We've got contractors and hill farms waiting for a way to get cement, fence posts and feed to places with no road. I want us to build a heavy-lift folding electric drone for them. It has to lift 100 kg hung underneath on a sling, and let go in the air on command. The load will swing, so count on the sling being 30° off straight at full power. I need 12 minutes in the air with the full load on one charge. Our crews have landing spots about 4.5 m across, and the turning rotors must stay inside that.

It travels in a trailer box that's 1.8 by 1.6 m inside and 1.2 m high. Folding, unfolding and swapping batteries must all be done in the field without tools. Ready to fly with batteries, but without the load, it can't weigh more than 110 kg, because the crew lifts it in and out. If one motor dies with a load on, it still has to come down under control. The ground crew also need a way to stop the rotors that doesn't depend on the autopilot being awake. It'll work outdoors from -20 to 45 °C, in light rain and farm dust, and land on rough ground.

We're a start-up and I need the first few in customers' hands this season, then about 60 a year. Aim for €20,000 in parts and shop work per drone. I can't put much money into tooling before the first ones have flown, so be careful with anything that needs an expensive tool or a long wait. How it's made and who makes it is up to you.

The designer's answer:

## What 100 kg on a sling asks for

I budget 48 kg for the bare drone and 36 kg for batteries. That makes 84 kg ready to fly and 184 kg at take-off. For control in gusts I want about twice the hover thrust, roughly 380 kg. Everything hanging below then pulls at 380/184 = 2.1 g.

- **Arm:** full thrust over six arms is 64 kg, or 625 N each.
- **Hook:** 100 kg at 2.1 g is 2.04 kN, up to 30° aside.
- **Leg:** packs, gear and load pull down with 2.7 kN. The sideways 1.02 kN acts 0.44 m below the frame, on legs 356 by 380 mm apart. With the sling off toward a corner, the worst leg sees 0.67 + 0.87 = 1.5 kN upright, or 1.6 kN along its 20° lean.

## How many rotors, and where

| Layout | Turning circle | After one motor stops |
|---|---|---|
| 12 arms, one 1.24 m rotor each | 6.2 m, too wide | mild |
| 6 arms, one 1.47 m rotor each | 4.5 m | the opposite rotor must slow too; four carry 46 kg each |
| 4 arms, pairs of 1.83 m rotors | 4.5 m | the partner must hold 46 kg |
| **6 arms, pairs of 1.24 m rotors** | **3.83 m** | **the partner must hold 31 kg** |

I take six arms with a motor above and below each. The lower rotor works in the upper one's wake, which costs power. In return, a dead motor's partner on the same arm can take over nearly all its lift for a short time. Rotor axes stand 1,295 mm from the centre and from each other, so neighbouring tips pass about 50 mm apart. All upper rotors turn one way and all lower ones the other, so each arm's torques cancel.

## Getting 3.8 m into the trailer

Swinging the arms sideways needs upright hinge pins. Thrust would then wrench each joint across its pin instead of pressing it shut. Unplugging the arms means heavy-current plugs handled in mud. So each arm folds straight down, with its wires left connected.

With the arm axes 950 mm over the floor, the hanging motors clear it by 165 mm. The blades fold back along the arm. Folded, the drone measures 1,579 by about 1,420 mm, and 1,059 mm high.

## A hinge that thrust closes

The pivot lies 38 mm below the tube's axis, so thrust presses the hinge's end faces together. The moment there is 625 N × 0.685 m = 428 N m. Against the top of the faces, 68.5 mm over the pivot, that is 6.2 kN. The 10 mm pin in double shear sees 40 MPa.

The latch only holds the arm up when there is no thrust. About 6 kg at 0.6 m is 35 N m, or 430 N at the link. A threaded collar would do, but it is slow and can work loose. I use a lever and link that go 2.6° past dead centre. The link is a turnbuckle, set to about 1.5 kN of preload. A quick-release pin locks the lever, and also keeps the folded arm from swinging.

The arm tubes are 55 mm carbon with a 2 mm wall. At the root socket's mouth, 625 N × 0.889 m over 4,258 mm³ gives 130 MPa. Two plates clamp the roots. A 12 mm spigot into each plate carries an estimated 6.7 kN, so the screws only clamp. Ten posts tie the plates together.

## Rotors, hook and power

| Axis | Needs | Has |
|---|---|---|
| Rotor, hover at 2,030 rpm | 9 N m | 11 N m rated |
| Rotor, full thrust at 2,850 rpm | 18 N m | 19 N m peak |
| Hook jaw, 981 N at 18 mm | 18 N m with the sling straight; 33 to 69 N m at 30° aside | 20 N m rated, 40 N m peak, self-locking: too little aside |
| Arm fold | 428 N m in flight | end faces and pin; moved by hand |

The motors drive the blades directly, with no gearbox. Each shaft runs in two sealed 6902 bearings with C3 clearance, because the aluminium seat shrinks on them in frost. The spacer between them is aluminium like the base, so both change length together.

A blade pulls 3.8 kN at full speed. Only unbroken fibres round its bush bear that, so blades come from a propeller maker.

Hover takes 12 × 9 N m × 213 rad/s = 23 kW at the shafts, about 27 kW from the packs. At 66.6 V that is 405 A; 12 cells in series instead of 18 would need over 600 A. Four 30 Ah packs give 120 Ah, and 12 minutes uses 81 Ah. Six packs would add 18 kg and could break the mass limit.

## What each piece is made of

Sixty a year and little tooling money rule out injection moulds and die casting. Laid-up carbon plates would save mass, but laser-cut aluminium is cheaper and quicker to get.

| Pieces | Material | Process |
|---|---|---|
| Centre plates | 7075, 3 mm | laser, spigot holes reamed |
| Trays, tray hangers, controller saddles | 6061 | laser |
| Load beam, canopy brackets | 5052, 5 and 2 mm | laser, bent |
| Avionics deck | stainless 304, 3 mm | laser |
| Frame posts, bearing spacers | 6061 | turned |
| Hub board | FR4 | etched |
| Root sockets and clamps, hinges, levers, mounts, hubs | 7075 | milled |
| Motor bases and bells | 6061 | turned, then milled |
| Shafts, hinge and latch pins | stainless 420 | turned, hardened |
| Leg sockets and tees | A356 | investment cast, bored |
| Pack rails, pack stops | 6063 | sawn; rails milled |
| Bus rings | copper, tinned | laser, tapped |
| Bus case and lid, end caps | PA12 | printed |
| Canopy | ABS | vacuum formed, routed |
| Skid feet | EPDM | moulded |
| Arm tubes, legs, skids, braces, cross tubes | carbon | bought to length |

The cast fittings need open bores and even walls. The milled parts need inside corners that a cutter can reach. Stators, magnet rings, bearings, controllers, packs, blades, hook and all electronics but the hub board are bought.

## Legs and load path

Four legs lean out 20° to skids 1,000 mm apart, for rough ground. Cross tubes between the legs carry the battery tray, and below it the cargo plate with the load beam and hook. Through bolts carry the pull at the leg sockets and cross tees, where pinch screws only take up play. The skid tees only join skids and braces to the legs, out of the load's direct pull, so pinch screws alone hold them.

## Wires and the stop

Two copper rings on the closed lower plate share the packs' current among six arm taps, with a 100 A fuse per motor. Six wires run inside each arm, cross the hinge in a ribbed conduit and turn back at the end cap to the controllers.

Two 12 V rails feed the flight controller, and either is enough. It sits on a 3 mm steel deck that is heavy on purpose. About 0.25 kg on four gel dampers moves at 11 Hz across and 19 Hz upright, below the blades' beat. When a separate stop receiver closes both its stop contacts, the hub board shorts all twelve throttle lines, whatever the flight controller does.

## Building and servicing it

The landing gear comes first, then the lower plate and bus. Each arm is built on the bench and laid in on its spigots. The upper plate closes the frame, then trays, hook and canopy follow. The packs slide in from the sides even with the arms folded, each held by one thumb screw. Legs are clamped and bolted, not bonded, so a broken one can be changed.

## Check against the brief

| Target | Verdict |
|---|---|
| 100 kg, sling 30° aside | to be tested; the load beam works at about 77 MPa |
| Release in the air | missed; with the sling 30° aside the load turns the jaw with 33 N m in hover and 69 N m at full thrust, above the drive's 40 N m peak, so its self-locking worm must hold it. If that slips, the load falls: the hook needs a catch that takes the jaw's load off the drive and still lets go at 69 N m, which may make it heavier and dearer. The catch's shape, and the pull that frees it under that load, have to be worked out |
| 12 minutes | to be tested, above all with cold packs |
| 4.5 m circle | met, 3.83 m |
| Trailer box | met, 1,579 × 1,420 × 1,059 mm in 1,800 × 1,600 × 1,200 mm |
| 110 kg | met by about 15 kg: the pieces add up to nearer 95 kg, over my 84 kg budget; see below |
| No tools in the field | met: pins, levers, thumb screws and plugs |
| One motor out | to be tested; the partner gives 32 kg for a 31 kg share, or 32.5 kg at the mass below, and at 18 N m against 11 rated, so the crew must land at once. The flight controller must be set to rest the opposite arm's motor that turns against the dead one as well: ten then carry 195 / 10 = 19.5 kg each, at 18 × 19.5 / 32 = 11 N m, their full rating, so their heat must be measured. The speed controllers report nothing back, so test whether the flight controller can tell the dead motor by how the drone tips and turns |
| Independent stop | to be tested; a separate receiver works it through the hub board |
| -20 to 45 °C, rain, dust | to be tested |
| Rough landings | to be tested |
| €20,000, little tooling | not costed, so every piece and tool has to be priced before release; sheet plates, bought tubes and printed covers serve it, but the canopy and skid feet still need tools, and the castings patterns |
| First drones this season | not shown; the makers of castings, motors, blades and packs have to give their lead times |

Weak spots still open:

- **Mass:** adding up the pieces gives nearer 95 kg, since plates and trays are aluminium. One arm's share is then 32.5 kg, so after a failure the other arms must help. Weigh the first drone.
- **Full thrust is for bursts only:** torque is within 1 N m of peak, and 1,180 A is 9.8 C against the packs' 10 C. How long a burst motors and packs stand, hot and cold, has to be measured and set as a limit.
- **Latch:** I estimate 4.7 kN in a hard landing, against yield at 6.8 kN.
- **Folded blades:** only hub friction holds them on the road, and jolts may swing them loose. Each folded pair needs a strap, which isn't in the model yet.
- **Stop link:** a lost plug or supply there does not stop the motors. That avoids a needless crash, so the crew must test the stop before each flight. On one 12 V rail the stop would die with that rail, unseen, so the receiver draws on both, through diodes on the hub board. Its status contact gives the flight controller a signal that ends when supply, plug or radio link fails. Without that signal the flight controller has to be set to refuse to start the motors, or to warn the crew if already in flight.

## A jaw that may slip

The model below still has the hook without a catch. No drone goes to a customer before it has one and the dead-motor setting has been flown.

design.py (build123d, millimetres) builds the pieces and their assembly, and ends with product, the parts list, where each made piece names the folder of its shop programs. Its other words: bodies: what moves as one, the first standing still; joins: how the copies of a body hold; joints: a tree, each at 0 in the pose drawn; stops: copies that meet at the end of a range; loops: pins that close a linkage; cables: drawn only; order: each copy with the way it comes from, and how far; show: about six seconds of the product at work; carries: the load of its use; yearly: how many are made in a year; spec: the ratings, loads, sizes and flows of such a product; drives: what moves each axis; tools: tool points with their payload; balances: it walks, flies, swims or balances. Part 1 of 3:

FILE: design.py
"""Heavy-lift folding coaxial hexacopter for 100 kg, drawn folded for transport. The box on the canopy is at the front (-y)."""
import math
from collections import defaultdict, namedtuple
from functools import cache

from build123d import *


# ---------------------------------------------------------------- skeleton
ARMS = range(0, 360, 60)
SIDES = range(30, 360, 60)                  # the flats of the hexagon
ARM_Z = 950                                 # arm axes over the floor
FOLD_R, FOLD_DROP, FOLD = 610, 38, 90       # fold axis: from the centre, under the arm's axis, range
REACH = 685                                 # fold axis to rotor axis
TUBE_D, TUBE_WALL, SEAT_D = 55, 2, 55.1
LEAD_IN = 0.5
LOCATOR, LOCATOR_HOLE = 3, 3.1              # a locating screw clocks a fitting by a jig-drilled hole in its tube

# ---------------------------------------------------------------- canopy (heights over the arm axes)
CANOPY_WALL, CANOPY_DRAFT = 2.2, 3
CANOPY_RIM, CANOPY_DECK = -56, 47
CANOPY_FLAT, SHOULDER_END, SHOULDER_HALF, SHOULDER_ROOT = 296, 376, 39, 61
WINDOW_HALF, WINDOW_TOP = 33.5, 38.5
STEP_1, STEP_2, RIDGE_TOP, BOX_TOP = 62, 82, 90, 101
STEP_1_FOOT = [(136, -285, 10), (277, -30, 20), (277, 48, 20), (78, 285, 20)]      # right half: x, y, run of the slope before it
STEP_2_FOOT = [(86, -224, 17), (178, -36, 17), (178, 18, 17), (24, 192, 17)]
STEP_1_BACK, STEP_2_BACK = 10, 42
RIM_ROUNDS, STEP_ROUNDS = (6, 5), [(40, 12, 8), (24, 10, 14), (16, 14, 12)]      # in plan, at the top edge, at the foot
RIDGE_HALF, RIDGE_ENDS, RIDGE_RUN = 28, (-180, 143), 14
BOX_FOOT, BOX_HALF, BOX_BACK, BOX_RUN, BOX_ROUND, BOX_BLEND, BLEND_END = 24, 94, -134, 13, 13, 6, -264
ANTENNA_R, ANTENNA_D, ANTENNA_H, ANTENNA_STUD = 312, 28, 62, 12
STUD_L, ANTENNA_NUT, LEAD_SLOT = 8, (15, 3), (296, 38, 12)                        # slot: middle, between centres, width
BRACKET_R, BRACKET_W, BRACKET_T, BRACKET_H, BRACKET_FOOT = 279, 40, 2, 30, 270

# ---------------------------------------------------------------- centre frame
PLATE_T, DECK = 3, 34                       # the plates' inner faces lie at +-DECK
PLATE_Z = DECK + PLATE_T
UPPER_FLAT, LOWER_FLAT, TONGUE_ROOT = 264, 290, 56
PLATE_WINDOW = (112, 185, 17, 56, 12)       # from, to, half widths, corner
POST_R, POST_D = 252, 10
INNER_POST_R, INNER_POSTS = 120, range(45, 360, 90)                               # thrust squeezes the upper plate; these keep its middle from buckling
ROOT_FROM, ROOT_HALF, COLLAR_END, COLLAR_D = 346, 33, 406, 62
ROOT_SCREWS = [(x, y) for x in (354, 368) for y in (-25, 25)]
SPIGOT_R, SPIGOT_D, SPIGOT_H, SPIGOT_PLAY = 361, 12, 2.5, 0.04                    # a spigot takes the arm's 6.7 kN into each plate
CLAMP_R, CLAMP_T, CLAMP_HALF, CLAMP_BOLT, CLAMP_SCREW, CLAMP_SEAT = 215, 14, 41, 34, 23, 10
SPLIT = 0.5                                 # half the gap of a split clamp
INNER_FROM = 200

# ---------------------------------------------------------------- hinge (from the fold axis along the arm, from the tube's axis up)
SOCKET_R, HINGE_BORE, HINGE_FACE = 30.5, 49, 15
INNER_END, INNER_SEAT, OUTER_END, OUTER_SEAT = -70, -2, 92, 24
FORK_BACK, FORK_HALF, FORK_GAP, FORK_EYE, FORK_ROOF = -18, 25, 17, 11, -28.5
TONGUE_HALF, TONGUE_EYE, TONGUE_BACK, FOLD_STOP = 15.9, 9, 46, 9.5
STOP_FACE, BUFFER_W, BUFFER_T = (20, 32), 16, 3       # the hanging arm bears on a buffer, from and to this far under the pivot
PIN_D, BUSH_D, BUSH_L, BUSH_FLANGE, BUSH_RIM = 10, 12, 11, 1, 18                  # ISO 3547 bushes
PINCH_HALF, PINCH_DEPTH, PINCH_Z, PINCH_L, SLIT = 9, 44, -39, 36, 4
INNER_SLIT, OUTER_SLIT = -32, 48            # where the slits end
INNER_PINCH, OUTER_PINCH = (-62, -43), (65, 84)
INNER_LOCATOR, OUTER_LOCATOR = -52, 58
BLEND, SMALL_BLEND, FINE_BLEND = 8.5, 4.2, 3.2
NOSE_D, NOSE_BORE, NOSE_H = 48.4, 44, 5
LEVER_AT, LINK_AT = (-1, 43), (21, 44)
LEVER_L, LINK_L = 80, 58                    # the link is a turnbuckle, turned out 0.4 once fitted: the lever's back springs, and preloads the joint with 1.5 kN
LUG_HALF, LUG_EYE, LUG_BACK, NECK_BACK, LEVER_SEAT = 6, 6.5, 46.5, 42, 50.5       # the closed lever lies level on its seat, 2.6 degrees past dead centre
LINK_T, LINK_EYE, LINK_PLAY, LINK_THREAD, EYE_BOLT = 8, 6, 0.2, 5, (9, 25)        # DIN 444: its thread runs from and to
SLEEVE_L, SLEEVE_FLATS, SLEEVE_NUT = 28, 8, 2.5
LEVER_HEEL, LEVER_TOE, LEVER_TOP, LEVER_WEB, LEVER_ROOF = -20, 116, 15, 7.5, 12.5  # its back yields at 6.8 kN; a hard landing brings 4.7
TOE_Z = (3, 6.5)                            # a finger goes under it
HEEL_HALF, HEEL_GAP, NECK_HALF = 13.5, 6.1, 9
LOCK_AT, LOCK_D, LOCK_L, LOCK_KNOB = (-11, 1), 4, 32, (9, 8)                      # the lock pin, through the lever's heel
LOCK_HOLE, LOCK_HOLE_D, LOCK_PULL = (-12, 43.5), 5, 34
LATCH_PIN_D, CLIP_GROOVE, CLIP_T = 5, 4, 0.7
CONDUIT_D, CONDUIT_HALF, RIB_D, RIB_TURNS = 19.5, 90, 3, 14
BEND_FROM, BEND_RUN = -4, 25                # the harness's bend in the open joint

# ---------------------------------------------------------------- motor mount (from the rotor axis)
MOUNT_HALF, MOUNT_SIDE, MOUNT_TOP, TUBE_TIP = 46, 40, 40, 38
MOUNT_STEPS = [(10, 29), (20, 23)]          # each step: its foot, its half width
MOUNT_BACK, PILLAR, PILLAR_OUT = 30.5, 13, 34
MOUNT_SCREW, MOUNT_WINDOW, WIRE_NOTCH = (35, 34), (20, 24), 33
DOWEL_AT, DOWEL_D, DOWEL_L = -30, 4, 6      # clocks the mount on its tube
MOTOR_PCD, MOTOR_PILOT = 56, 44
MOTOR_HOLE = MOTOR_PCD / 2 * math.sqrt(0.5)
CAP_L, CAP_WALL, CAP_SCREW = 13, 2, (34.5, 5.25)
ESC_FRONT, ESC_L, ESC_W, ESC_H, ESC_FLANGE = -70, 160, 60, 35, 3
ESC_LID, LID_SCREWS = -28, [(-18, y) for y in (-11, 11)]                          # the motor's ring lugs are screwed down under this lid
SADDLES, SADDLE_T, SADDLE_TOP, ESC_SCREW = (-77, -223), 8, 31, 24

# ---------------------------------------------------------------- motor (from its foot)
BASE_D, BASE_FOOT, BASE_RIM, BASE_FLOOR, PILOT_H = 116, 38, (7.5, 10), 5, 2
STATOR_D, STATOR_BORE, STATOR_Z, COIL_Z, SLOTS = 111, 76, (19, 41), (14.5, 45.5), 36
WELL, SEAT_TOP, NECK_TOP = (17.5, 35.5), 42, 46
BEARING_D, BEARING_OD, BEARING_W, BEARING_Z = 15, 28, 7, (5.5, 39)                            # 6902
OUTER_SEAT_R, JOURNAL_R, BEARING_SHOULDER = BEARING_OD / 2 - 0.005, BEARING_D / 2 - 0.005, 25 # M6 and g5
SPACER_D, SPACER_BORE, SPACER_COLLAR = 18.5, 15.1, (24.4, 2, 4)                               # the collar (across, from, to) centres it for the shaft
BASE_VENTS, BASE_VENT, BASE_RIB, DRAIN_D = 12, (42, 54), 4, 12
BELL_D, BELL_WALL, BELL_RIM, BELL_EDGE, BELL_TOP, BOSS_D, BOSS_TOP = 124, 1.5, 14, 57.5, 60.5, 44, 70
CROWN = 2.5                                 # the bell's top wall
MAGNET_Z, MAGNET_BORE, YOKE_BORE, POLES = (17, 43), 112, 116.4, 42                            # N42SH magnets in a steel ring
BELL_VENTS, VENT_Z, VENT_CUTTER, VENT_FLOOR, KEY_HOLE = 12, (47, 51), 32, 57.5, 9.5
SHAFT_SEAT, SHAFT_HEAD, SHAFT_HEAD_H = 17, 21, 3

# ---------------------------------------------------------------- propeller, 49 inch
BLADE_PIVOT, BLADE_EYE, BLADE_T, BLADE_PAD, BLADE_PIN = 45, 17, 14, 16, 8
BLADE_L = 577
TOE_IN = 2.3                                # folded blades lean together
HUB_T, HUB_WAIST, HUB_POST, HUB_CORNER, WASHER_T = 5, 21, 11, 4, 1
WAVE_GAP, BLADE_SHOULDER, BLADE_THREAD, SPOT_D = 0.6, 25, 11, 14                  # a wave washer keeps the blade's friction
HUB_GAP = BLADE_T + 2 * WASHER_T + WAVE_GAP
SPOT_DEPTH = round(HUB_T + (HUB_GAP - BLADE_SHOULDER) / 2, 1)                     # the nut locks on the bolt's shoulder
HUB_SCREWS = [(x, y) for x in (-15, 15) for y in (-9, 9)]
BLADE_ROWS = [  # along the blade, leading edge, trailing edge, thickness, pitch angle, how far the section is an aerofoil
    (10, 15, -15, 13, 0, 0), (30, 15.5, -15.5, 13, 1, 0), (55, 17, -18, 12, 7, 0.3), (90, 21, -24, 10, 12, 0.7), (130, 25, -31, 8.5, 15, 1),
    (180, 28, -35, 7.5, 15, 1), (240, 28, -36, 6.5, 13.5, 1), (320, 26, -34, 5.5, 11.5, 1), (400, 23, -30, 4.5, 10, 1), (470, 20, -25, 3.7, 9, 1),
    (520, 17, -21, 3.2, 8.3, 1), (550, 15, -19, 2.8, 7.8, 1), (566, 9, -17, 2.4, 7.5, 1), (BLADE_L, -5, -16, 1.8, 7, 1)]
CAMBER = 0.04                               # of the chord. Twelve rotors lift 191 kg at 2030 rpm and 9 N m, and twice that at 2850 rpm and 18 N m
TRAILING_EDGE = 1.3

# ---------------------------------------------------------------- landing gear and trays (heights from the arm axes)
LEG_D, CROSS_D, GEAR_WALL, GEAR_PLAY, HANGER_PLAY = 35, 30, 1.5, 0.1, 0.3
LEG_X, LEG_Y, LEG_LEAN = 178, 190, 20
UPPER_CROSS, BRACE_Z, LOWER_CROSS, SKID_Z = -187, -288, -361, -922
SKID_HALF, TEE_WALL, EAR_HALF, EAR_OUT, EAR_R = 372, 3.5, 10, 6, 6
BOLT_HALF, BOLT_BOSS, BOLT_HOLE = 22, 10, 4.1                                     # through bolts place the legs and cross tubes, and carry their pull
Tee = namedtuple("Tee", "lean length tube reach seat ears flat bolts")
CROSS_TEE = Tee(LEG_LEAN, 56, CROSS_D, 67, 26, (44, 60), True, (0, 38))
SKID_TEE = Tee(0, 66, LEG_D, 100, 26, (70, 91), False, ())
LEG_FLANGE, LEG_SEAT, LEG_SOCKET_L, LEG_BOLT = (64, 58, 8), 16, 76, 32
LEG_SCREWS = [(x, y) for x in (-25, 25) for y in (-22, 22)]
FOOT_D, FOOT_L, FOOT_BAND, FOOT_NOSE, FOOT_END = 56, 66, 42, 46, 8
HANGER_T, HANGER_R, HANGER_DROP, HANGER_HALF, HANGER_SCREW = 8, 19, 20, 23, 17.5
TRAY_T, CARGO_T, TRAY_HALF = 3, 2, LEG_Y + HANGER_HALF
BATTERY_HALF, BATTERY_HANGERS = 206, (-150, 0, 150)
CARGO_HALF, CARGO_HANGERS = 183, (-178, -72, 72, 178)
BEAM_HALF, BEAM_T, BEAM_H, BEAM_BEND, BEAM_BOLT, BEAM_SLOPE = 97, 5, 32, 6.5, 137, 1.2
BEAM_END = TRAY_HALF + 2
HOOK_SCREWS = [(x, y) for x in (-16, 16) for y in (-32, 32)]
HOOK_CASE, HOOK_DROP, HOOK_THROAT = (48, 84, 66), 90, (-16, 20)
JAW_PIVOT, JAW_EYE, JAW_PIN, JAW_T, JAW_RISE, JAW_OPEN = (-18, -54), 11, 10, 12, 14, 50
PACK, PACK_LANE, PACK_GROOVE, PACK_SCREW = (200, 148, 146), 79, (5, 5.5, 10.5), 80          # groove: deep, from, to
RAIL_STEM, RAIL_CAP, RAIL_HALF, RAIL_SCREWS = (8, 6), (16, 4), 200, (-185, -60, 60, 185)    # wide, high
RAIL_YS = (-2 * PACK_LANE, 0, 2 * PACK_LANE)
STOP_W, STOP_H, STOP_HALF, STOP_SCREW = 15, 5, 50, 35
TRAY_WINDOW, WINDOW_XS = (66, 104, 15), (54, 134)
HOOK_LEAD, AERIAL_LEADS, GROMMET_HOLE = (-16, 170), [(-40, 170), (40, 170)], 8
AERIALS, AERIAL_STUD, AERIAL_L = [(-125, 160), (125, 160)], 6, 110                # under the lowest plate, where no metal shades them

# ---------------------------------------------------------------- electrics
BUS_RINGS, BUS_W, BUS_T, BUS_POST = {"Minus ring": 52, "Plus ring": 82}, 15, 4, 12
BUS_POSTS, PACK_FEEDS, MODULE_FEED, BUS_MOUTH, BUS_LUG = (75, 195, 315), (30, 150, 210, 330), 270, 140, 6
BUS_TAPS = (*ARMS, *PACK_FEEDS, MODULE_FEED)
BUS_CASE_R, BUS_WALL, BUS_BAR, BUS_ROOF, BUS_BOSS = 94.5, 2, (14, 3), 9.5, 12     # bar: wide, its underside over the rings
BUS_RISE = BUS_WALL + BUS_POST + BUS_T
BUS_Z = BUS_RISE - DECK
SOCKET_AT, SOCKET_SIZE, SOCKET_SCREW = (245, 66), (16, 32), 22
DAMPERS, DAMPER_D, DAMPER_H = [(x, y) for x in (-42, 42) for y in (-50, 10)], 12, 12
FC_DECK, FC_DECK_T = (0, -20, 100, 76), 3   # 0.25 kg on the dampers: 11 Hz across and 19 Hz upright, under the blades' 45 to 95 Hz
BOARD_AT, BOARD_SIZE, BOARD_T, BOARD_LIFT = (0, 68), (124, 72), 1.6, 10
BOARD_HOLES = [(x, y) for x in (-57, 57) for y in (-31, 31)]
ARM_PLUGS = [(42.5 - 17 * k, 29) for k in range(len(ARMS))]
SUPPLY_PLUG, CONTROLLER_PLUG, BUS_PLUG, SIDE_PLUG = (56, -13), (16, -30), (42, -30), (57, 13)      # rail A's; rail B's are their mirror image; the stop receiver's side plug has both
RADIO_AT, RECEIVER_AT, STOP_AT, MODULE_AT = (-112, 0), (112, 0), (0, 215), (31, -222)

PITCH = {3: 0.5, 4: 0.7, 5: 0.8, 6: 1}
CLEAR = {3: 3.4, 4: 4.5, 5: 5.5, 6: 6.6}
WASHER_H = 1.6                              # ISO 7089 and DIN 9021, M6
FOOT = (Align.CENTER, Align.CENTER, Align.MIN)
HEAD = (Align.CENTER, Align.CENTER, Align.MAX)
CUT = Mode.SUBTRACT
X, Y, Z = Vector(1, 0, 0), Vector(0, 1, 0), Vector(0, 0, 1)


# ================================================================ sketch and hole helpers
def sin(a):
    return math.sin(math.radians(a))


def cos(a):
    return math.cos(math.radians(a))


def tan(a):
    return math.tan(math.radians(a))


def turned(x, y, a):
    return x * cos(a) - y * sin(a), x * sin(a) + y * cos(a)


def facing(at, way):
    """The place at a point whose z points that way."""
    return Location(Plane(origin=at, z_dir=way))


Eye = namedtuple("Eye", "x y r")


def outline(*nodes):
    """A face through corners (x, y), rounded corners (x, y, r) and round an Eye, counter-clockwise."""
    spot = [Vector(n[0], n[1]) for n in nodes]
    eye = [n.r if isinstance(n, Eye) else 0 for n in nodes]
    lines, arcs = [], []
    for k in range(len(nodes)):
        run = spot[k] - spot[k - 1]
        out = run.normalized().rotate(Axis.Z, -math.degrees(math.acos((eye[k - 1] - eye[k]) / run.length)))
        lines.append([spot[k - 1] + out * eye[k - 1], spot[k] + out * eye[k]])
    ways = [(b - a).normalized() for a, b in lines]
    for k, node in enumerate(nodes):
        j = (k + 1) % len(nodes)
        if len(node) > 2 and not eye[k]:
            back = node[2] * tan(ways[k].get_angle(ways[j]) / 2)
            lines[k][1], lines[j][0] = spot[k] - ways[k] * back, spot[k] + ways[j] * back
        if len(node) > 2:
            arcs.append(Edge.make_tangent_arc(lines[k][1], ways[k], lines[j][0]))
    face = Face(Wire([*arcs, *(Edge.make_line(a, b) for a, b in lines if (b - a).length > 1e-6)]))
    return face if face.normal_at().Z > 0 else -face


def both_sides(half):
    """The corners of an outline from those of its right half, bottom to top."""
    return [*half, *((-n[0], *n[1:]) for n in reversed(half))]


def section(*corners):
    """Half a section through the z axis, corners as (radius, z), to revolve."""
    return Plane.XZ * Face(Wire.make_polygon(corners))


Bore = namedtuple("Bore", "at along d depth kind", defaults=["drill"])      # kind: drill, ream, or tap with depth of thread


def drill(bores):
    """Takes the holes out of the piece that is being built. A thread is drilled two pitches deeper."""
    shapes = []
    for b in bores:
        start = Plane(origin=Vector(b.at) - Vector(b.along) * 0.5, z_dir=b.along)
        hole = Solid.make_cylinder(b.d / 2, b.depth + 0.5, start)
        shapes.append(hole + Solid.make_cylinder((b.d - PITCH[b.d]) / 2, b.depth + 0.5 + 2 * PITCH[b.d], start) if b.kind == "tap" else hole)
    add(shapes, mode=CUT)


def thread(at, along, d, depth, male=False, pitch=None):
    return {"male": male, "d": d, "pitch": pitch or PITCH[d], "from": list(Vector(at)), "to": list(Vector(at) + Vector(along) * depth)}


def threads(bores):
    return [thread(b.at, b.along, b.d, b.depth) for b in bores if b.kind == "tap"]


def lead_in(at, along, d):
    """Chamfers the mouth of a bore."""
    add(Solid.make_cone(d / 2 + LEAD_IN, d / 2 - 0.1, LEAD_IN + 0.1, Plane(origin=at, z_dir=along)), mode=CUT)


def star(flat, end, end_half, root_half):
    """A hexagon with a tongue at each corner."""
    root = (flat - root_half * sin(30)) / cos(30)
    return [turned(x, y, a) for a in ARMS for x, y in ((root, -root_half), (end, -end_half), (end, end_half), (root, root_half))]


def inset(corners, by):
    """A polygon with each side moved in; by holds one figure, or one for the side before each corner."""
    by = by if isinstance(by, list) else [by] * len(corners)
    normals = [(Vector(p[:2]) - Vector(corners[k - 1][:2])).normalized().rotate(Axis.Z, 90) for k, p in enumerate(corners)]
    moved = []
    for k, p in enumerate(corners):
        j = (k + 1) % len(corners)
        a, b = normals[k], normals[j]
        det = a.X * b.Y - a.Y * b.X
        moved.append((p[0] + (by[k] * b.Y - by[j] * a.Y) / det, p[1] + (by[j] * a.X - by[k] * b.X) / det))
    return moved


# ================================================================ canopy
def frustum(foot, runs, z0, z1, wall, below):
    """A sloped prism from its foot at z0 to z1, a wall smaller all round, carried on downward by below."""
    slopes = [run / (z1 - z0) for run in runs]
    rings = [[Vector(*p, z) for p in inset(foot, [s * (z - z0) + wall * math.hypot(1, s) for s in slopes])] for z in (z0 - below, z1 - wall)]
    sides = [[rings[0][k - 1], rings[0][k], rings[1][k], rings[1][k - 1]] for k in range(len(foot))]
    return Solid(Shell([Face(Wire.make_polygon(f)) for f in (rings[0][::-1], rings[1], *sides)])).fix()


def softened(solid, corner, edge, wall):
    """Rounds the upright corners of a frustum, then its top edge, a wall inside the given radii."""
    upright = [e for e in solid.edges() if abs(e.tangent_at().Z) > 0.01]
    hollow = [e for e in upright if e.is_interior]
    outward = [e.center() for e in upright if e not in hollow]
    solid = solid.fillet(corner + wall, hollow) if hollow else solid
    solid = solid.fillet(corner - wall, [solid.edges().sort_by_distance(at)[0] for at in outward])
    return solid.fillet(edge - wall, solid.edges().group_by(Axis.Z)[-1])


def step_foot(half, back):
    corners = [(x, y) for x, y, _ in both_sides(half)]
    runs = [run for _, _, run in half]
    return corners, [*runs, back, *runs[:0:-1]]


@cache
def canopy_body(wall=0, below=0):
    """The canopy's outside, or with a wall the forming tool inside it."""
    lean = (CANOPY_DECK - CANOPY_RIM) * tan(CANOPY_DRAFT)
    rim = inset(star(CANOPY_FLAT, SHOULDER_END, SHOULDER_HALF, SHOULDER_ROOT), -lean)
    front = -CANOPY_FLAT - (CANOPY_DECK - BOX_FOOT) * tan(CANOPY_DRAFT)
    box, box_back = (softened(frustum(both_sides([(BOX_HALF, y), (BOX_HALF, BOX_BACK)]), [run, BOX_RUN, BOX_RUN, BOX_RUN], BOX_FOOT, BOX_TOP, inside, 0), BOX_ROUND + 3, BOX_ROUND, inside)
                     for y, run, inside in ((front, (BOX_TOP - BOX_FOOT) * tan(CANOPY_DRAFT), wall), (BLEND_END, BOX_RUN, wall + 0.1)))
    ridge = both_sides([(RIDGE_HALF, y) for y in RIDGE_ENDS])
    steps = [(*step_foot(STEP_1_FOOT, STEP_1_BACK), CANOPY_DECK, STEP_1), (*step_foot(STEP_2_FOOT, STEP_2_BACK), STEP_1, STEP_2), (ridge, [RIDGE_RUN] * 4, STEP_2, RIDGE_TOP)]
    with BuildPart() as body:
        add(softened(frustum(rim, [lean] * len(rim), CANOPY_RIM, CANOPY_DECK, wall, below), *RIM_ROUNDS, wall))
        for (foot, runs, low, high), (corner, edge, blend) in zip(steps, STEP_ROUNDS):
            add(softened(frustum(foot, runs, low, high, wall, wall + 1), corner, edge, wall))
            floor = body.faces().filter_by(Plane.XY).filter_by_position(Axis.Z, low - wall - 0.01, low - wall + 0.01).sort_by(SortBy.AREA)[-1]
            fillet(floor.inner_wires()[0].edges(), blend + wall)
        add(box_back)
        fillet(body.edges(Select.NEW), BOX_BLEND + wall)      # the blend runs out into the box's sides
        add(box)
    return body.part


ANTENNA_HOLES = [Bore((x, 0, CANOPY_DECK), -Z, ANTENNA_STUD + 0.5, 4) for x in (-ANTENNA_R, ANTENNA_R)]


def make_canopy():
    with BuildPart() as canopy:
        add(canopy_body())
        add(canopy_body(CANOPY_WALL, 20), mode=CUT)
        with Locations((0, 0, WINDOW_TOP)), PolarLocations(SHOULDER_END, 6):
            Box(24, 2 * WINDOW_HALF, 120, align=HEAD, mode=CUT)
        drill(ANTENNA_HOLES)
    return canopy.part


BRACKET_HEEL = CANOPY_FLAT + (CANOPY_DECK + DECK) * tan(CANOPY_DRAFT) - CANOPY_WALL - 0.15 - BRACKET_R
BRACKET_HOLES = [Bore((0, 0, BRACKET_T), -Z, 5.4, BRACKET_T)]      # seat of an M4 clinch nut


def make_canopy_bracket():
    t, foot = BRACKET_T, BRACKET_FOOT - BRACKET_R
    top = Vector(BRACKET_HEEL - BRACKET_H * sin(CANOPY_DRAFT), BRACKET_H * cos(CANOPY_DRAFT))
    inner = top - Vector(cos(CANOPY_DRAFT), sin(CANOPY_DRAFT)) * t
    with BuildPart() as bracket:
        extrude(Plane.XZ * outline((foot, 0), (BRACKET_HEEL, 0, 2 * t), (top.X, top.Y), (inner.X, inner.Y),
                                   (BRACKET_HEEL - t / tan(45 - CANOPY_DRAFT / 2), t, t), (foot, t)), amount=BRACKET_W / 2, both=True)
        drill(BRACKET_HOLES)
    return bracket.part


# ================================================================ centre frame
def down(points, d, t, kind="drill"):
    return [Bore((x, y, t), -Z, d, t, kind) for x, y in points]


def round_arms(points, angles=ARMS):
    return [turned(x, y, a) for a in angles for x, y in points]


def corners_of(x, y):
    return [(i * x, j * y) for i in (-1, 1) for j in (-1, 1)]


CLAMP_SCREWS = [(CLAMP_R, -CLAMP_SCREW), (CLAMP_R, CLAMP_SCREW)]
FRAME_POSTS = round_arms([(POST_R, 0)], SIDES) + round_arms([(INNER_POST_R, 0)], INNER_POSTS)
PLATE_SCREWS = round_arms(ROOT_SCREWS) + FRAME_POSTS
FRAME_SCREWS = PLATE_SCREWS + round_arms(CLAMP_SCREWS)
BOARD_POSTS = [(BOARD_AT[0] + x, BOARD_AT[1] + y) for x, y in BOARD_HOLES]
SPIGOT_HOLES = down(round_arms([(SPIGOT_R, 0)]), SPIGOT_D, PLATE_T, "ream")
UPPER_HOLES = down(FRAME_SCREWS, CLEAR[5], PLATE_T) + down(DAMPERS + BOARD_POSTS, CLEAR[3], PLATE_T)
LEG_BOLTS = [(x + u, y + v) for x, y in corners_of(LEG_X, LEG_Y) for u, v in LEG_SCREWS]
RING_POSTS = round_arms([(r, 0) for r in BUS_RINGS.values()], BUS_POSTS)
LEADS = [HOOK_LEAD, *AERIAL_LEADS]
LOWER_HOLES = (down(FRAME_SCREWS + LEG_BOLTS, CLEAR[5], PLATE_T) + down(round_arms([(BRACKET_R, 0)], SIDES) + RING_POSTS, CLEAR[4], PLATE_T) + down(LEADS, GROMMET_HOLE, PLATE_T)
               + down([(x, y + v) for x, y in corners_of(*SOCKET_AT) for v in (-SOCKET_SCREW, SOCKET_SCREW)], CLEAR[3], PLATE_T))


def plate_outline(flat):
    return outline(*[(x, y, 12 if k % 4 in (0, 3) else 2) for k, (x, y) in enumerate(star(flat, SHOULDER_END, ROOT_HALF, TONGUE_ROOT))])


def upper_sketch():
    start, end, narrow, wide, corner = PLATE_WINDOW
    with BuildSketch() as sketch:
        add(plate_outline(UPPER_FLAT))
        with PolarLocations(0, 6, SIDES[0]):
            add(outline((start, -narrow, corner), (end, -wide, corner), (end, wide, corner), (start, narrow, corner)), mode=CUT)
        with PolarLocations(LEAD_SLOT[0], 2):      # room for the bends of the antennas' leads
            SlotCenterToCenter(*LEAD_SLOT[1:], mode=CUT)
    return sketch.sketch


def lower_sketch():
    """The closed floor of the electrics' bay."""
    with BuildSketch() as sketch:
        add(plate_outline(LOWER_FLAT))
        with Locations(*corners_of(*SOCKET_AT)):
            RectangleRounded(SOCKET_SIZE[0] + 0.6, SOCKET_SIZE[1] + 0.6, 3.5, mode=CUT)
    return sketch.sketch


def make_upper_plate():
    with BuildPart() as plate:
        extrude(upper_sketch(), amount=PLATE_T)
        drill(UPPER_HOLES + SPIGOT_HOLES)
    return plate.part


def make_lower_plate():
    with BuildPart() as plate:
        extrude(lower_sketch(), amount=PLATE_T)
        drill(LOWER_HOLES + SPIGOT_HOLES)
    return plate.part


POST_HOLES = [Bore((0, 0, s * DECK), Z * -s, 5, 11, "tap") for s in (-1, 1)]


def make_spacer_post():
    with BuildPart() as post:
        Cylinder(POST_D / 2, 2 * DECK)
        chamfer(post.edges().filter_by(GeomType.CIRCLE), LEAD_IN)
        drill(POST_HOLES)
    return post.part


ROOT_HOLES = [Bore((x - ROOT_FROM, y, s * DECK), Z * -s, 5, 11, "tap") for x, y in ROOT_SCREWS for s in (-1, 1)]
ROOT_LOCATOR = Bore((SPIGOT_R - ROOT_FROM, -ROOT_HALF, 0), Y, LOCATOR, 6, "tap")


def make_root_socket():
    with BuildPart() as socket:
        with BuildSketch(Plane.YZ):
            RectangleRounded(2 * ROOT_HALF, 2 * DECK, 3)
        extrude(amount=SHOULDER_END - ROOT_FROM)
        with BuildSketch(Plane.YZ):
            Circle(COLLAR_D / 2)
        extrude(amount=COLLAR_END - ROOT_FROM)
        with Locations((SPIGOT_R - ROOT_FROM, 0)):
            Cylinder((SPIGOT_D - SPIGOT_PLAY) / 2, 2 * (DECK + SPIGOT_H))
        chamfer([e for k in (0, -1) for e in socket.edges().group_by(Axis.Z)[k]], LEAD_IN)
        drill([Bore((0, 0, 0), X, SEAT_D, COLLAR_END - ROOT_FROM), *ROOT_HOLES, ROOT_LOCATOR])
        lead_in((COLLAR_END - ROOT_FROM, 0, 0), -X, SEAT_D)
    return socket.part


CLAMP_HOLES = [Bore((0, CLAMP_BOLT, DECK), -Z, CLEAR[5], DECK - SPLIT), Bore((0, -CLAMP_BOLT, SPLIT), Z, 5, 11, "tap"), *(Bore((0, s * CLAMP_SCREW, DECK), -Z, 5, 11, "tap") for s in (-1, 1))]
CLAMP_POCKET = Bore((0, CLAMP_BOLT, DECK), -Z, 9.5, DECK - CLAMP_SEAT)      # for the screw's head


def make_root_clamp():
    with BuildPart() as clamp:
        extrude(Plane.YZ * outline(*both_sides([(CLAMP_HALF, SPLIT, 1), (CLAMP_HALF, DECK, 1)])), amount=CLAMP_T / 2, both=True)
        Cylinder(TUBE_D / 2, CLAMP_T, rotation=(0, 90, 0), mode=CUT)
        drill([CLAMP_POCKET])
        drill(CLAMP_HOLES)
    return clamp.part


# ================================================================ hinge and latch
def ribbed_ring(x, *ribs):
    """The socket's section at x, with ribs (half width, reach up or down, blend)."""
    with BuildSketch() as ring:
        Circle(SOCKET_R)
        for half, reach, blend in ribs:
            with Locations((0, reach / 2)):
                Rectangle(2 * half, abs(reach))
            fillet([v for v in ring.vertices() if abs(abs(v.X) - half) < 1e-4 and 0 < v.Y / reach < 0.99], blend)
    return Plane.YZ.offset(x) * ring.sketch


def pinch_holes(xs, z=PINCH_Z, half=PINCH_HALF):
    return [b for x in xs for b in (Bore((x, -half, z), Y, CLEAR[4], half), Bore((x, 0, z), Y, 4, half, "tap"))]


def locators(x):
    return [Bore((x, s * SOCKET_R, 0), Y * -s, LOCATOR, 3.5, "tap") for s in (-1, 1)]


def through_y(at, half, d, kind="ream"):
    return Bore((at[0], -half, at[1]), Y, d, 2 * half, kind)


def slit(x0, x1):
    return Plane.XY.offset(-SEAT_D / 2 + 1) * Pos((x0 + x1) / 2, 0) * outline(*both_sides([(abs(x1 - x0) / 2, s * SLIT / 2, SLIT / 2) for s in (-1, 1)]))


PIVOT = (0, -FOLD_DROP)
INNER_HOLES = [through_y(PIVOT, FORK_HALF, PIN_D), through_y(LEVER_AT, LUG_HALF, LATCH_PIN_D), *pinch_holes(INNER_PINCH), through_y(LOCK_HOLE, LUG_HALF, LOCK_HOLE_D, "drill")]
OUTER_HOLES = [through_y(PIVOT, TONGUE_HALF, BUSH_D), through_y(LINK_AT, NECK_HALF, LATCH_PIN_D), *pinch_holes(OUTER_PINCH)]
RELIEF = 9      # the fork's back is relieved beside the buffer


def make_inner_hinge():
    r, lug_end, stop = SOCKET_R, INNER_END + PINCH_L, -FOLD_DROP - STOP_FACE[1] - 1
    side = outline((INNER_END, -PINCH_DEPTH, 4), (lug_end - 1, -PINCH_DEPTH, 4), (lug_end - 1, -r, BLEND), (FORK_BACK, -r, BLEND), (FORK_BACK, stop, 3), (2 - FOLD_STOP, stop, 3),
                   Eye(*PIVOT, FORK_EYE), (FORK_EYE, 0), (HINGE_FACE, 0), (HINGE_FACE, r), (LEVER_AT[0] + LUG_EYE, r, BLEND), Eye(*LEVER_AT, LUG_EYE), (FORK_BACK, LUG_BACK, 4), (FORK_BACK, r), (INNER_END, r))
    with BuildPart() as half:
        extrude(ribbed_ring(INNER_END, (PINCH_HALF, -PINCH_DEPTH, BLEND)), amount=FORK_BACK - INNER_END)
        extrude(ribbed_ring(FORK_BACK, (FORK_HALF, stop, BLEND), (LUG_HALF, LEVER_AT[1] + LUG_EYE, SMALL_BLEND)), amount=HINGE_FACE - FORK_BACK)
        extrude(Plane.XZ * side, amount=r + 1, both=True, mode=Mode.INTERSECT)
        extrude(ribbed_ring(FORK_BACK), amount=HINGE_FACE - FORK_BACK)
        with BuildSketch(Plane.XY.offset(FORK_ROOF)):
            with Locations((-FOLD_STOP, 0)):
                Rectangle(30, 2 * FORK_GAP, align=(Align.MIN, Align.CENTER))
            with Locations(*[(1 - FOLD_STOP, s * (FORK_GAP - RELIEF / 2)) for s in (-1, 1)]):
                Circle(RELIEF / 2)
        extrude(amount=stop - FORK_ROOF, mode=CUT)
        extrude(slit(INNER_END - SLIT, INNER_SLIT), amount=-20, mode=CUT)
        drill([Bore((INNER_END, 0, 0), X, SEAT_D, INNER_SEAT - INNER_END), Bore((INNER_SEAT, 0, 0), X, HINGE_BORE, HINGE_FACE - INNER_SEAT), *INNER_HOLES, *locators(INNER_LOCATOR)])
        lead_in((INNER_END, 0, 0), X, SEAT_D)
        lead_in((HINGE_FACE, 0, 0), -X, HINGE_BORE)
    return half.part


def make_outer_hinge():
    r, lug_start, heel = SOCKET_R, OUTER_END - PINCH_L, BUFFER_T - FOLD_DROP - FOLD_STOP
    side = outline((HINGE_FACE, heel), (STOP_FACE[1] + 4, heel, 6), (TONGUE_BACK - 4, -r, BLEND), (lug_start + 1, -r, BLEND), (lug_start + 1, -PINCH_DEPTH, 4), (OUTER_END, -PINCH_DEPTH, 4),
                   (OUTER_END, r), (NECK_BACK - 4, r, BLEND), Eye(LINK_AT[0], LEVER_SEAT - LINK_EYE, LINK_EYE))
    with BuildPart() as half:
        extrude(ribbed_ring(HINGE_FACE, (TONGUE_HALF, heel, BLEND), (NECK_HALF, LEVER_SEAT + 1, BLEND)), amount=TONGUE_BACK - HINGE_FACE)
        extrude(ribbed_ring(TONGUE_BACK, (PINCH_HALF, -PINCH_DEPTH, BLEND)), amount=OUTER_END - TONGUE_BACK)
        extrude(Plane.XZ * side, amount=r + 1, both=True, mode=Mode.INTERSECT)
        extrude(Plane.XZ * outline((HINGE_FACE, heel), (HINGE_FACE, TONGUE_EYE - FOLD_DROP), Eye(*PIVOT, TONGUE_EYE)), amount=TONGUE_HALF, both=True)
        with BuildSketch(Plane.YZ.offset(HINGE_FACE)):      # the nose centres the closed joint
            Circle(NOSE_D / 2)
            split(bisect_by=Plane.XZ, keep=Keep.BOTTOM)
        extrude(amount=-NOSE_H)
        with BuildSketch(Plane.YZ.offset(HINGE_FACE)):      # slot for the link
            with Locations((0, LINK_AT[1] + 4)):
                SlotCenterToCenter(21, LINK_T + 2 * LINK_PLAY, rotation=90)
        extrude(amount=NECK_BACK - HINGE_FACE, mode=CUT)
        extrude(slit(OUTER_SLIT, OUTER_END + SLIT), amount=-20, mode=CUT)
        drill([Bore((OUTER_END, 0, 0), -X, SEAT_D, OUTER_END - OUTER_SEAT), Bore((OUTER_SEAT, 0, 0), -X, NOSE_BORE, OUTER_SEAT - HINGE_FACE + NOSE_H), *OUTER_HOLES, *locators(OUTER_LOCATOR)])
        lead_in((OUTER_END, 0, 0), -X, SEAT_D)
    return half.part


PIN_GRIP, PIN_THREAD, PIN_HEAD, PIN_KEY = 2 * FORK_HALF + 0.2, 12, (14, 3), (4, 4)
HINGE_PIN_PROFILE = [(2.4, -PIN_GRIP - PIN_THREAD), (3, -PIN_GRIP - PIN_THREAD + 0.6), (3, -PIN_GRIP - 1.6), (2.3, -PIN_GRIP - 1.6), (2.3, -PIN_GRIP),
                     (PIN_D / 2 - 0.5, -PIN_GRIP), (PIN_D / 2 - 0.025, -PIN_GRIP + 0.8), (PIN_D / 2 - 0.025, 0), (PIN_HEAD[0] / 2, 0), (PIN_HEAD[0] / 2, PIN_HEAD[1] - 1), (PIN_HEAD[0] / 2 - 1, PIN_HEAD[1])]


def make_hinge_pin():
    with BuildPart() as pin:
        revolve(section(*HINGE_PIN_PROFILE, (0, PIN_HEAD[1]), (0, -PIN_GRIP - PIN_THREAD)), Axis.Z)
        with BuildSketch(Plane.XY.offset(PIN_HEAD[1])):
            RegularPolygon(PIN_KEY[0] / 2, 6, major_radius=False)
        extrude(amount=-PIN_KEY[1], mode=CUT)
        drill([Bore((0, 0, PIN_HEAD[1]), -Z, PIN_KEY[0], PIN_KEY[1] + 1.5)])
    return pin.part


def latch_pin_profile(half):
    r, grip = LATCH_PIN_D / 2 - 0.02, 2 * half + 0.2
    groove = -grip - CLIP_T - 0.1      # DIN 6799, size 4
    return [(r - 0.4, groove - 1.6), (r, groove - 1.2), (r, groove), (CLIP_GROOVE / 2, groove), (CLIP_GROOVE / 2, -grip), (r, -grip), (r, 0), (4.5, 0), (4.5, 1.2), (3.7, 2)]


def latch_pin(half):
    profile = latch_pin_profile(half)
    with BuildPart() as pin:
        revolve(section(*profile, (0, profile[-1][1]), (0, profile[0][1])), Axis.Z)
    return pin.part


def make_lever_pin():
    return latch_pin(HEEL_HALF)


def make_link_pin():
    return latch_pin(NECK_HALF)


LEVER_HOLES = [through_y((0, 0), HEEL_HALF, LATCH_PIN_D), through_y((LEVER_L, 0), NECK_HALF, LATCH_PIN_D), through_y(LOCK_AT, HEEL_HALF, LOCK_D)]


def make_latch_lever():
    low, high = TOE_Z
    side = outline((LEVER_HEEL, LEVER_TOP), (LEVER_HEEL, LEVER_ROOF - 1), Eye(*LOCK_AT, 4.2), Eye(0, 0, LUG_EYE), (13, LEVER_WEB, SMALL_BLEND), (LEVER_L - 17, LEVER_WEB, BLEND),
                   Eye(LEVER_L, 0, 6), (LEVER_L + 7, 9.5, SMALL_BLEND), (LEVER_L + 20, low, 6), (LEVER_TOE, low, 1.5), (LEVER_TOE, high, 1.5), (LEVER_L + 22, high, SMALL_BLEND), (LEVER_L + 10, LEVER_TOP, 8))
    edge = [(LEVER_HEEL, -HEEL_HALF, 8), (28, -HEEL_HALF, 20), (46, -NECK_HALF, 20), (LEVER_TOE, -NECK_HALF, 2)]
    with BuildPart() as lever:
        extrude(Plane.XZ * side, amount=HEEL_HALF, both=True)
        extrude(outline(*edge, *((x, -y, r) for x, y, r in reversed(edge))), amount=20, both=True, mode=Mode.INTERSECT)
        with BuildSketch(Plane.XY.offset(LEVER_ROOF)):
            with Locations((-9, 0)):
                RectangleRounded(40, 2 * HEEL_GAP, FINE_BLEND)
        extrude(amount=-20, mode=CUT)
        with BuildSketch(Plane.XY.offset(LEVER_WEB - 0.5)):
            with Locations((LEVER_L - 7, 0)):
                RectangleRounded(36, LINK_T + 2 * LINK_PLAY, FINE_BLEND)
        extrude(amount=-20, mode=CUT)
        drill(LEVER_HOLES)
    return lever.part


# ================================================================ motor mount
MOTOR_SCREWS = corners_of(MOTOR_HOLE, MOTOR_HOLE)
FLANGE_TOP = MOUNT_STEPS[0][0]
MOUNT_HOLES = [*(Bore((x, y, MOUNT_TOP), -Z, 5, 10.5, "tap") for x, y in MOTOR_SCREWS),
               *(Bore((x, y, FLANGE_TOP), -Z, *((CLEAR[5], FLANGE_TOP - SPLIT) if y > 0 else (5, FLANGE_TOP - SPLIT, "tap"))) for x, y in corners_of(*MOUNT_SCREW)),
               Bore((DOWEL_AT, 0, MOUNT_BACK), -Z, DOWEL_D - 0.02, 3.5, "ream")]
CAP_HOLES = [Bore((MOUNT_HALF, CAP_SCREW[0], CAP_SCREW[1]), -X, 3, 5.5, "tap")]


def make_mount_half():
    near, far = MOTOR_HOLE - PILLAR / 2, MOTOR_HOLE + PILLAR / 2
    with BuildPart() as half:
        with BuildSketch(Plane.XY.offset(SPLIT)):
            RectangleRounded(2 * MOUNT_HALF, 2 * MOUNT_SIDE, 2)
        extrude(amount=FLANGE_TOP - SPLIT)
        for (foot, wide), top in zip(MOUNT_STEPS, (MOUNT_STEPS[1][0], MOUNT_BACK)):
            out = PILLAR_OUT + (3 if foot == FLANGE_TOP else 0)
            edge = [(-MOUNT_HALF, -wide), *(p for a, b in ((-far, -near), (near, far)) for p in ((a, -wide, SMALL_BLEND), (a, -out, 3), (b, -out, 3), (b, -wide, SMALL_BLEND))), (MOUNT_HALF, -wide)]
            extrude(Plane.XY.offset(foot) * outline(*edge, *((-p[0], -p[1], *p[2:]) for p in edge)), amount=top - foot)
        with BuildSketch(Plane.XY.offset(MOUNT_BACK)):      # four pillars carry and centre the motor; the wires pass between them
            with Locations(*corners_of(MOTOR_HOLE, (near + PILLAR_OUT) / 2)):
                RectangleRounded(PILLAR, PILLAR_OUT - near, 3)
            Circle(MOTOR_PILOT / 2, mode=CUT)
        extrude(amount=MOUNT_TOP - MOUNT_BACK)
        with BuildSketch():
            RectangleRounded(*MOUNT_WINDOW, SMALL_BLEND)
            with Locations((MOUNT_HALF, 0)):
                RectangleRounded(2 * (MOUNT_HALF - WIRE_NOTCH), 2 * near, SMALL_BLEND)
        extrude(amount=MOUNT_BACK, mode=CUT)
        Cylinder(TUBE_D / 2, 2 * MOUNT_HALF, rotation=(0, 90, 0), mode=CUT)
        drill(MOUNT_HOLES + CAP_HOLES)
    return half.part


def make_end_cap():
    with BuildPart() as cap:
        with BuildSketch(Plane.YZ):
            RectangleRounded(2 * MOUNT_SIDE, 2 * FLANGE_TOP, 4)
        extrude(amount=CAP_WALL)
        for wall, mode in ((0, Mode.ADD), (CAP_WALL, CUT)):
            for x, wide, high, corner in ((0, 60, 74, 20), (CAP_L - wall, 46, 58, 17)):
                with BuildSketch(Plane.YZ.offset(x)):
                    RectangleRounded(wide - 2.2 * wall, high - 2.2 * wall, corner - wall)
            loft(mode=mode)
        fillet(cap.faces().sort_by(Axis.X)[-1].edges(), 3)
        drill([Bore((CAP_WALL, s * CAP_SCREW[0], s * CAP_SCREW[1]), -X, CLEAR[3], CAP_WALL) for s in (-1, 1)])
    return cap.part


SADDLE_HOLES = [Bore((x, s * SADDLE_TOP, SADDLE_T / 2), Y * -s, 4, 8.5, "tap") for x in (-ESC_SCREW, ESC_SCREW) for s in (-1, 1)]
SADDLE_LOCATOR = Bore((-SADDLE_TOP, 0, SADDLE_T / 2), X, LOCATOR, 4, "tap")


def saddle_sketch():
    with BuildSketch() as sketch:
        Circle(SADDLE_TOP)
        with Locations((0, SADDLE_TOP - 8), (0, 8 - SADDLE_TOP)):
            RectangleRounded(ESC_W - 2, 16, 2)
        Circle(SEAT_D / 2 + 0.1, mode=CUT)
    return sketch.sketch


def make_esc_saddle():
    with BuildPart() as saddle:
        extrude(saddle_sketch(), amount=SADDLE_T)
        drill([*SADDLE_HOLES, SADDLE_LOCATOR])
    return saddle.part


# ================================================================ motor
BASE_PROFILE = [(MOTOR_PILOT / 2 - 0.55, -PILOT_H), (MOTOR_PILOT / 2 - 0.05, 0.5 - PILOT_H), (MOTOR_PILOT / 2 - 0.05, 0), (BASE_FOOT, 0), (BASE_D / 2, BASE_RIM[0]), (BASE_D / 2, BASE_RIM[1]),
                (STATOR_BORE / 2 + 1.5, BASE_RIM[1]), (STATOR_BORE / 2 + 1.5, STATOR_Z[0]), (STATOR_BORE / 2 - 0.03, STATOR_Z[0]), (STATOR_BORE / 2 - 0.03, SEAT_TOP - 0.5), (STATOR_BORE / 2 - 0.53, SEAT_TOP),
                (WELL[0], SEAT_TOP), (WELL[0], NECK_TOP)]
BASE_BORE = [(OUTER_SEAT_R + LEAD_IN, NECK_TOP), (OUTER_SEAT_R, NECK_TOP - LEAD_IN), (OUTER_SEAT_R, BEARING_Z[1]), (BEARING_SHOULDER / 2, BEARING_Z[1]), (BEARING_SHOULDER / 2, BEARING_Z[0] + BEARING_W),
             (OUTER_SEAT_R, BEARING_Z[0] + BEARING_W), (OUTER_SEAT_R, LEAD_IN - PILOT_H), (OUTER_SEAT_R + LEAD_IN, -PILOT_H)]
BASE_HOLES = down(MOTOR_SCREWS, CLEAR[5], BASE_FLOOR) + down(round_arms([(sum(WELL) / 2 + 2, 0)], range(0, 360, 90)), DRAIN_D, BASE_FLOOR)


def make_motor_base():
    half = [r * tan(180 / BASE_VENTS) - BASE_RIB / 2 for r in BASE_VENT]
    with BuildPart() as base:
        revolve(section(*BASE_PROFILE, *BASE_BORE), Axis.Z)
        with BuildSketch(Plane.XY.offset(BASE_FLOOR)):
            Circle(WELL[1])
            Circle(WELL[0], mode=CUT)
        extrude(amount=NECK_TOP, mode=CUT)
        with BuildSketch():
            with PolarLocations(0, BASE_VENTS):
                add(outline(*[(BASE_VENT[i], s * half[i], FINE_BLEND) for i, s in ((0, -1), (1, -1), (1, 1), (0, 1))]))
            with Locations((-BASE_D / 2, 0)):      # way out for the phase wires
                Rectangle(14, 16)
        extrude(amount=BASE_RIM[1], mode=CUT)
        drill(BASE_HOLES)
    return base.part


BELL_R = BELL_D / 2
BELL_PROFILE = [(BELL_R, BELL_RIM), (BELL_R, BELL_EDGE - 2.5), (BELL_R - 3, BELL_EDGE), (BOSS_D / 2, BELL_TOP), (BOSS_D / 2, BOSS_TOP - 0.5), (BOSS_D / 2 - 0.5, BOSS_TOP)]
BELL_INSIDE = [(BELL_R - BELL_WALL + 0.4, BELL_RIM), (BELL_R - BELL_WALL, BELL_RIM + 0.8), (BELL_R - BELL_WALL, MAGNET_Z[1]), (BELL_R - 2.7, MAGNET_Z[1]), (BELL_R - 2.7, BELL_EDGE - 4),
               (BELL_R - 4.5, BELL_EDGE - CROWN), (BOSS_D / 2 + 1, BELL_TOP - CROWN)]
BELL_SECTION = [*BELL_PROFILE, (SHAFT_SEAT / 2, BOSS_TOP), (SHAFT_SEAT / 2, BELL_TOP - CROWN), *reversed(BELL_INSIDE)]
BELL_HOLES = [*(Bore((x, y, BELL_TOP), -Z, KEY_HOLE, 4) for x, y in MOTOR_SCREWS), *(Bore((-y, x, BOSS_TOP), -Z, 4, BOSS_TOP - BELL_TOP + CROWN, "tap") for x, y in HUB_SCREWS)]


def make_motor_bell():
    with BuildPart() as bell:
        revolve(section(*BELL_SECTION), Axis.Z)
        with Locations((0, 0, VENT_Z[0])), PolarLocations(VENT_FLOOR + VENT_CUTTER / 2, BELL_VENTS):
            Cylinder(VENT_CUTTER / 2, VENT_Z[1] - VENT_Z[0], align=FOOT, mode=CUT)
        drill(BELL_HOLES)
    return bell.part


SHAFT_END, SHAFT_STEP = BEARING_Z[0] + 0.3, BEARING_Z[1] + BEARING_W      # the end screw draws both inner rings and their spacer against the step
SHAFT_PROFILE = [(JOURNAL_R - 0.4, SHAFT_END), (JOURNAL_R, SHAFT_END + 0.8), (JOURNAL_R, SHAFT_STEP), (SHAFT_SEAT / 2 - 0.3, SHAFT_STEP), (SHAFT_SEAT / 2 + 0.03, SHAFT_STEP + 0.8),
                 (SHAFT_SEAT / 2 + 0.03, BOSS_TOP), (SHAFT_HEAD / 2 - 0.04, BOSS_TOP), (SHAFT_HEAD / 2 - 0.04, BOSS_TOP + SHAFT_HEAD_H - 0.6), (SHAFT_HEAD / 2 - 0.64, BOSS_TOP + SHAFT_HEAD_H)]
SHAFT_HOLES = [Bore((0, 0, SHAFT_END), Z, 6, 13, "tap")]


def make_motor_shaft():
    with BuildPart() as shaft:
        revolve(section(*SHAFT_PROFILE, (0, BOSS_TOP + SHAFT_HEAD_H), (0, SHAFT_END)), Axis.Z)
        drill(SHAFT_HOLES)
    return shaft.part


SPACER_L = BEARING_Z[1] - BEARING_Z[0] - BEARING_W      # as between the base's shoulders, and of its metal
SPACER_PROFILE = [(SPACER_D / 2, 0), *((d / 2, z) for z, ds in zip(SPACER_COLLAR[1:], ((SPACER_D, SPACER_COLLAR[0]), (SPACER_COLLAR[0], SPACER_D))) for d in ds), (SPACER_D / 2, SPACER_L)]

def make_bearing_spacer():
    with BuildPart() as spacer:
        revolve(section(*SPACER_PROFILE, (SPACER_BORE / 2, SPACER_L), (SPACER_BORE / 2, 0)), Axis.Z)
    return spacer.part


def make_stator():
    with BuildPart() as stator:
        with BuildSketch(Plane.XY.offset(STATOR_Z[0])):
            Circle(STATOR_D / 2)
            with PolarLocations(STATOR_D / 2 - 7, SLOTS, 180 / SLOTS):
                Rectangle(15, 1, mode=CUT)
            Circle(STATOR_BORE / 2, mode=CUT)
        extrude(amount=STATOR_Z[1] - STATOR_Z[0])
        with Locations((0, 0, sum(COIL_Z) / 2)), PolarLocations(48, SLOTS):
            Box(10.5, 6.2, COIL_Z[1] - COIL_Z[0])
    return stator.part


def make_magnet_ring():
    with BuildPart() as ring:
        with BuildSketch(Plane.XY.offset(MAGNET_Z[0])):
            Circle(BELL_R - BELL_WALL - 0.04)
            Circle(MAGNET_BORE / 2, mode=CUT)
            with PolarLocations(YOKE_BORE / 2 - 2, POLES):
                Rectangle(4, 1.6, mode=CUT)
        extrude(amount=MAGNET_Z[1] - MAGNET_Z[0])
    return ring.part


# ================================================================ propeller
HUB_HOLES = [*(Bore((x, y, HUB_T + HUB_GAP / 2), -Z, CLEAR[4], HUB_T + HUB_GAP / 2) for x, y in HUB_SCREWS), *down([(-BLADE_PIVOT, 0), (BLADE_PIVOT, 0)], BLADE_PIN, HUB_T, "ream")]
HUB_SPOTS = [Bore((x, 0, 0), Z, SPOT_D, SPOT_DEPTH) for x in (-BLADE_PIVOT, BLADE_PIVOT)]
POST_END = BLADE_PIVOT + HUB_CORNER - (BLADE_EYE + HUB_CORNER + (BLADE_EYE - HUB_CORNER) * sin(TOE_IN)) / cos(TOE_IN)      # the folded blade rests on the post


def make_hub_half():
    with BuildPart() as hub:
        extrude(outline(Eye(BLADE_PIVOT, 0, BLADE_EYE), Eye(0, 0, HUB_WAIST), Eye(-BLADE_PIVOT, 0, BLADE_EYE), Eye(0, 0, HUB_WAIST)), amount=HUB_T)
        with BuildSketch(Plane.XY.offset(HUB_T)):
            with Locations(*[(s * (HUB_POST + POST_END) / 2, 0) for s in (-1, 1)]):
                RectangleRounded(POST_END - HUB_POST, 2 * BLADE_EYE, HUB_CORNER)
        extrude(amount=HUB_GAP / 2)
        drill([*HUB_HOLES, *down([(0, 0)], SHAFT_HEAD, HUB_T)])
        drill(HUB_SPOTS)
    return hub.part


def blade_section(x, lead, trail, thick, pitch, foil, hand):
    """An aerofoil with a blunt trailing edge; toward the root it fills out to an oval."""
    def point(s, side):
        slim = 5 * (0.2969 * s ** 0.5 - 0.126 * s - 0.3516 * s ** 2 + 0.2843 * s ** 3 - 0.1036 * s ** 4)
        oval = (s * (1 - s)) ** 0.5 * (1 - s ** 12) ** 0.5
        half = (foil * slim + (1 - foil) * oval) * (thick - TRAILING_EDGE / 2) + s * TRAILING_EDGE / 2
        y = lead + (trail - lead) * s
        return Vector(x, hand * y, y * tan(pitch) + foil * CAMBER * (lead - trail) * 4 * s * (1 - s) + side * half)
    steps = [(1 - cos(a)) / 2 for a in range(0, 181, 18)]
    points = [point(s, 1) for s in steps[:0:-1]] + [point(s, -1) for s in steps]
    return Wire([Edge.make_spline(points, parameters=list(range(len(points)))), Edge.make_line(points[-1], points[0])])


def blade(hand):
    with BuildPart() as part:
        with BuildSketch():
            with Locations((BLADE_PAD / 2, 0)):
                SlotCenterToCenter(BLADE_PAD, 2 * BLADE_EYE)
        extrude(amount=BLADE_T / 2, both=True, taper=1)
        add(Solid.make_loft([blade_section(*row, hand) for row in BLADE_ROWS]))
        drill([Bore((0, 0, BLADE_T / 2), -Z, BLADE_PIN + 0.05, BLADE_T)])      # the bore of its steel bush
    return part.part


def make_upper_blade():
    return blade(1)      # counter-clockwise from above


def make_lower_blade():
    return blade(-1)


# ================================================================ landing gear
def leg_x(z):
    return LEG_X + (-PLATE_Z - z) * tan(LEG_LEAN)


def sleeve_r(tube):
    return tube / 2 + TEE_WALL


def ear_places(tee):
    """Each pinch ear: its middle, with z along its screw and x pointing out from the tube."""
    main = tee_axes(tee)[0] * Pos(sleeve_r(LEG_D) + EAR_OUT, 0) * Rot(-90, 0, 0)
    out = sleeve_r(tee.tube) + EAR_OUT
    return [main] + [Location(Plane((x, 0, out), Z, -Y) if tee.flat else Plane((x, out, 0), Y, Z)) for x in tee.ears]


def ear_holes(places):
    ways = [(p.position, p.z_axis.direction) for p in places]
    return [b for at, way in ways for b in (Bore(at + way * EAR_HALF, -way, CLEAR[4], EAR_HALF), Bore(at, -way, 4, EAR_HALF, "tap"))]


def ear_sketch(place):
    return Plane(place) * outline((-14, -EAR_R), Eye(0, 0, EAR_R), (-14, EAR_R))


def pinch_slit(place, tube, start, end):
    """The slit of a sleeve whose axis is z and whose ears point along x."""
    return extrude(Plane(place * Rot(0, 90, 0)).offset(tube / 2 - 1) * Pos(-(start + end) / 2, 0) * SlotOverall(end - start, SLIT), amount=20)


def tee_axes(tee):
    """Main sleeve and branch: z along the tube, x toward the ears."""
    return Rot(0, tee.lean, 0) * Rot(0, 0, 180 if tee.flat else 90), Location(Plane((0, 0, 0), Z if tee.flat else Y, X))


def tee_cores(tee, past=1, stock=0):
    """The seats of main sleeve and branch, less the stock that is bored out."""
    main, branch = (Plane(place) for place in tee_axes(tee))
    return (Solid.make_cylinder((LEG_D + GEAR_PLAY) / 2 - stock, tee.length + 2 * past, main.offset(-tee.length / 2 - past)),
            Solid.make_cylinder((tee.tube + GEAR_PLAY) / 2 - stock, tee.reach + past - tee.seat, branch.offset(tee.seat)) + Solid.make_cylinder(tee.tube / 2 - 2, tee.seat, branch))


def tee_bolts(tee):
    return [through_y((x, 0), BOLT_HALF, BOLT_HOLE, "drill") for x in tee.bolts]


def boss(bolt):
    return Solid.make_cylinder(BOLT_BOSS / 2, bolt.depth, Plane(bolt.at, z_dir=bolt.along))


def tee_slits(tee):
    """From and to, along the main sleeve and along the branch."""
    return (-tee.length / 2 - SLIT, tee.length / 2 + SLIT), (tee.ears[0] - EAR_R - SLIT, tee.reach + SLIT)


def tee_body(tee):
    with BuildPart() as body:
        Cylinder(sleeve_r(LEG_D) + 0.5, tee.length, rotation=(0, tee.lean, 0))
        with BuildSketch(Plane.YZ):
            Circle(sleeve_r(tee.tube))
        extrude(amount=tee.reach)
        for place in ear_places(tee):
            extrude(ear_sketch(place), amount=EAR_HALF, both=True)
        for bolt in tee_bolts(tee):
            add(boss(bolt))
    return body.part
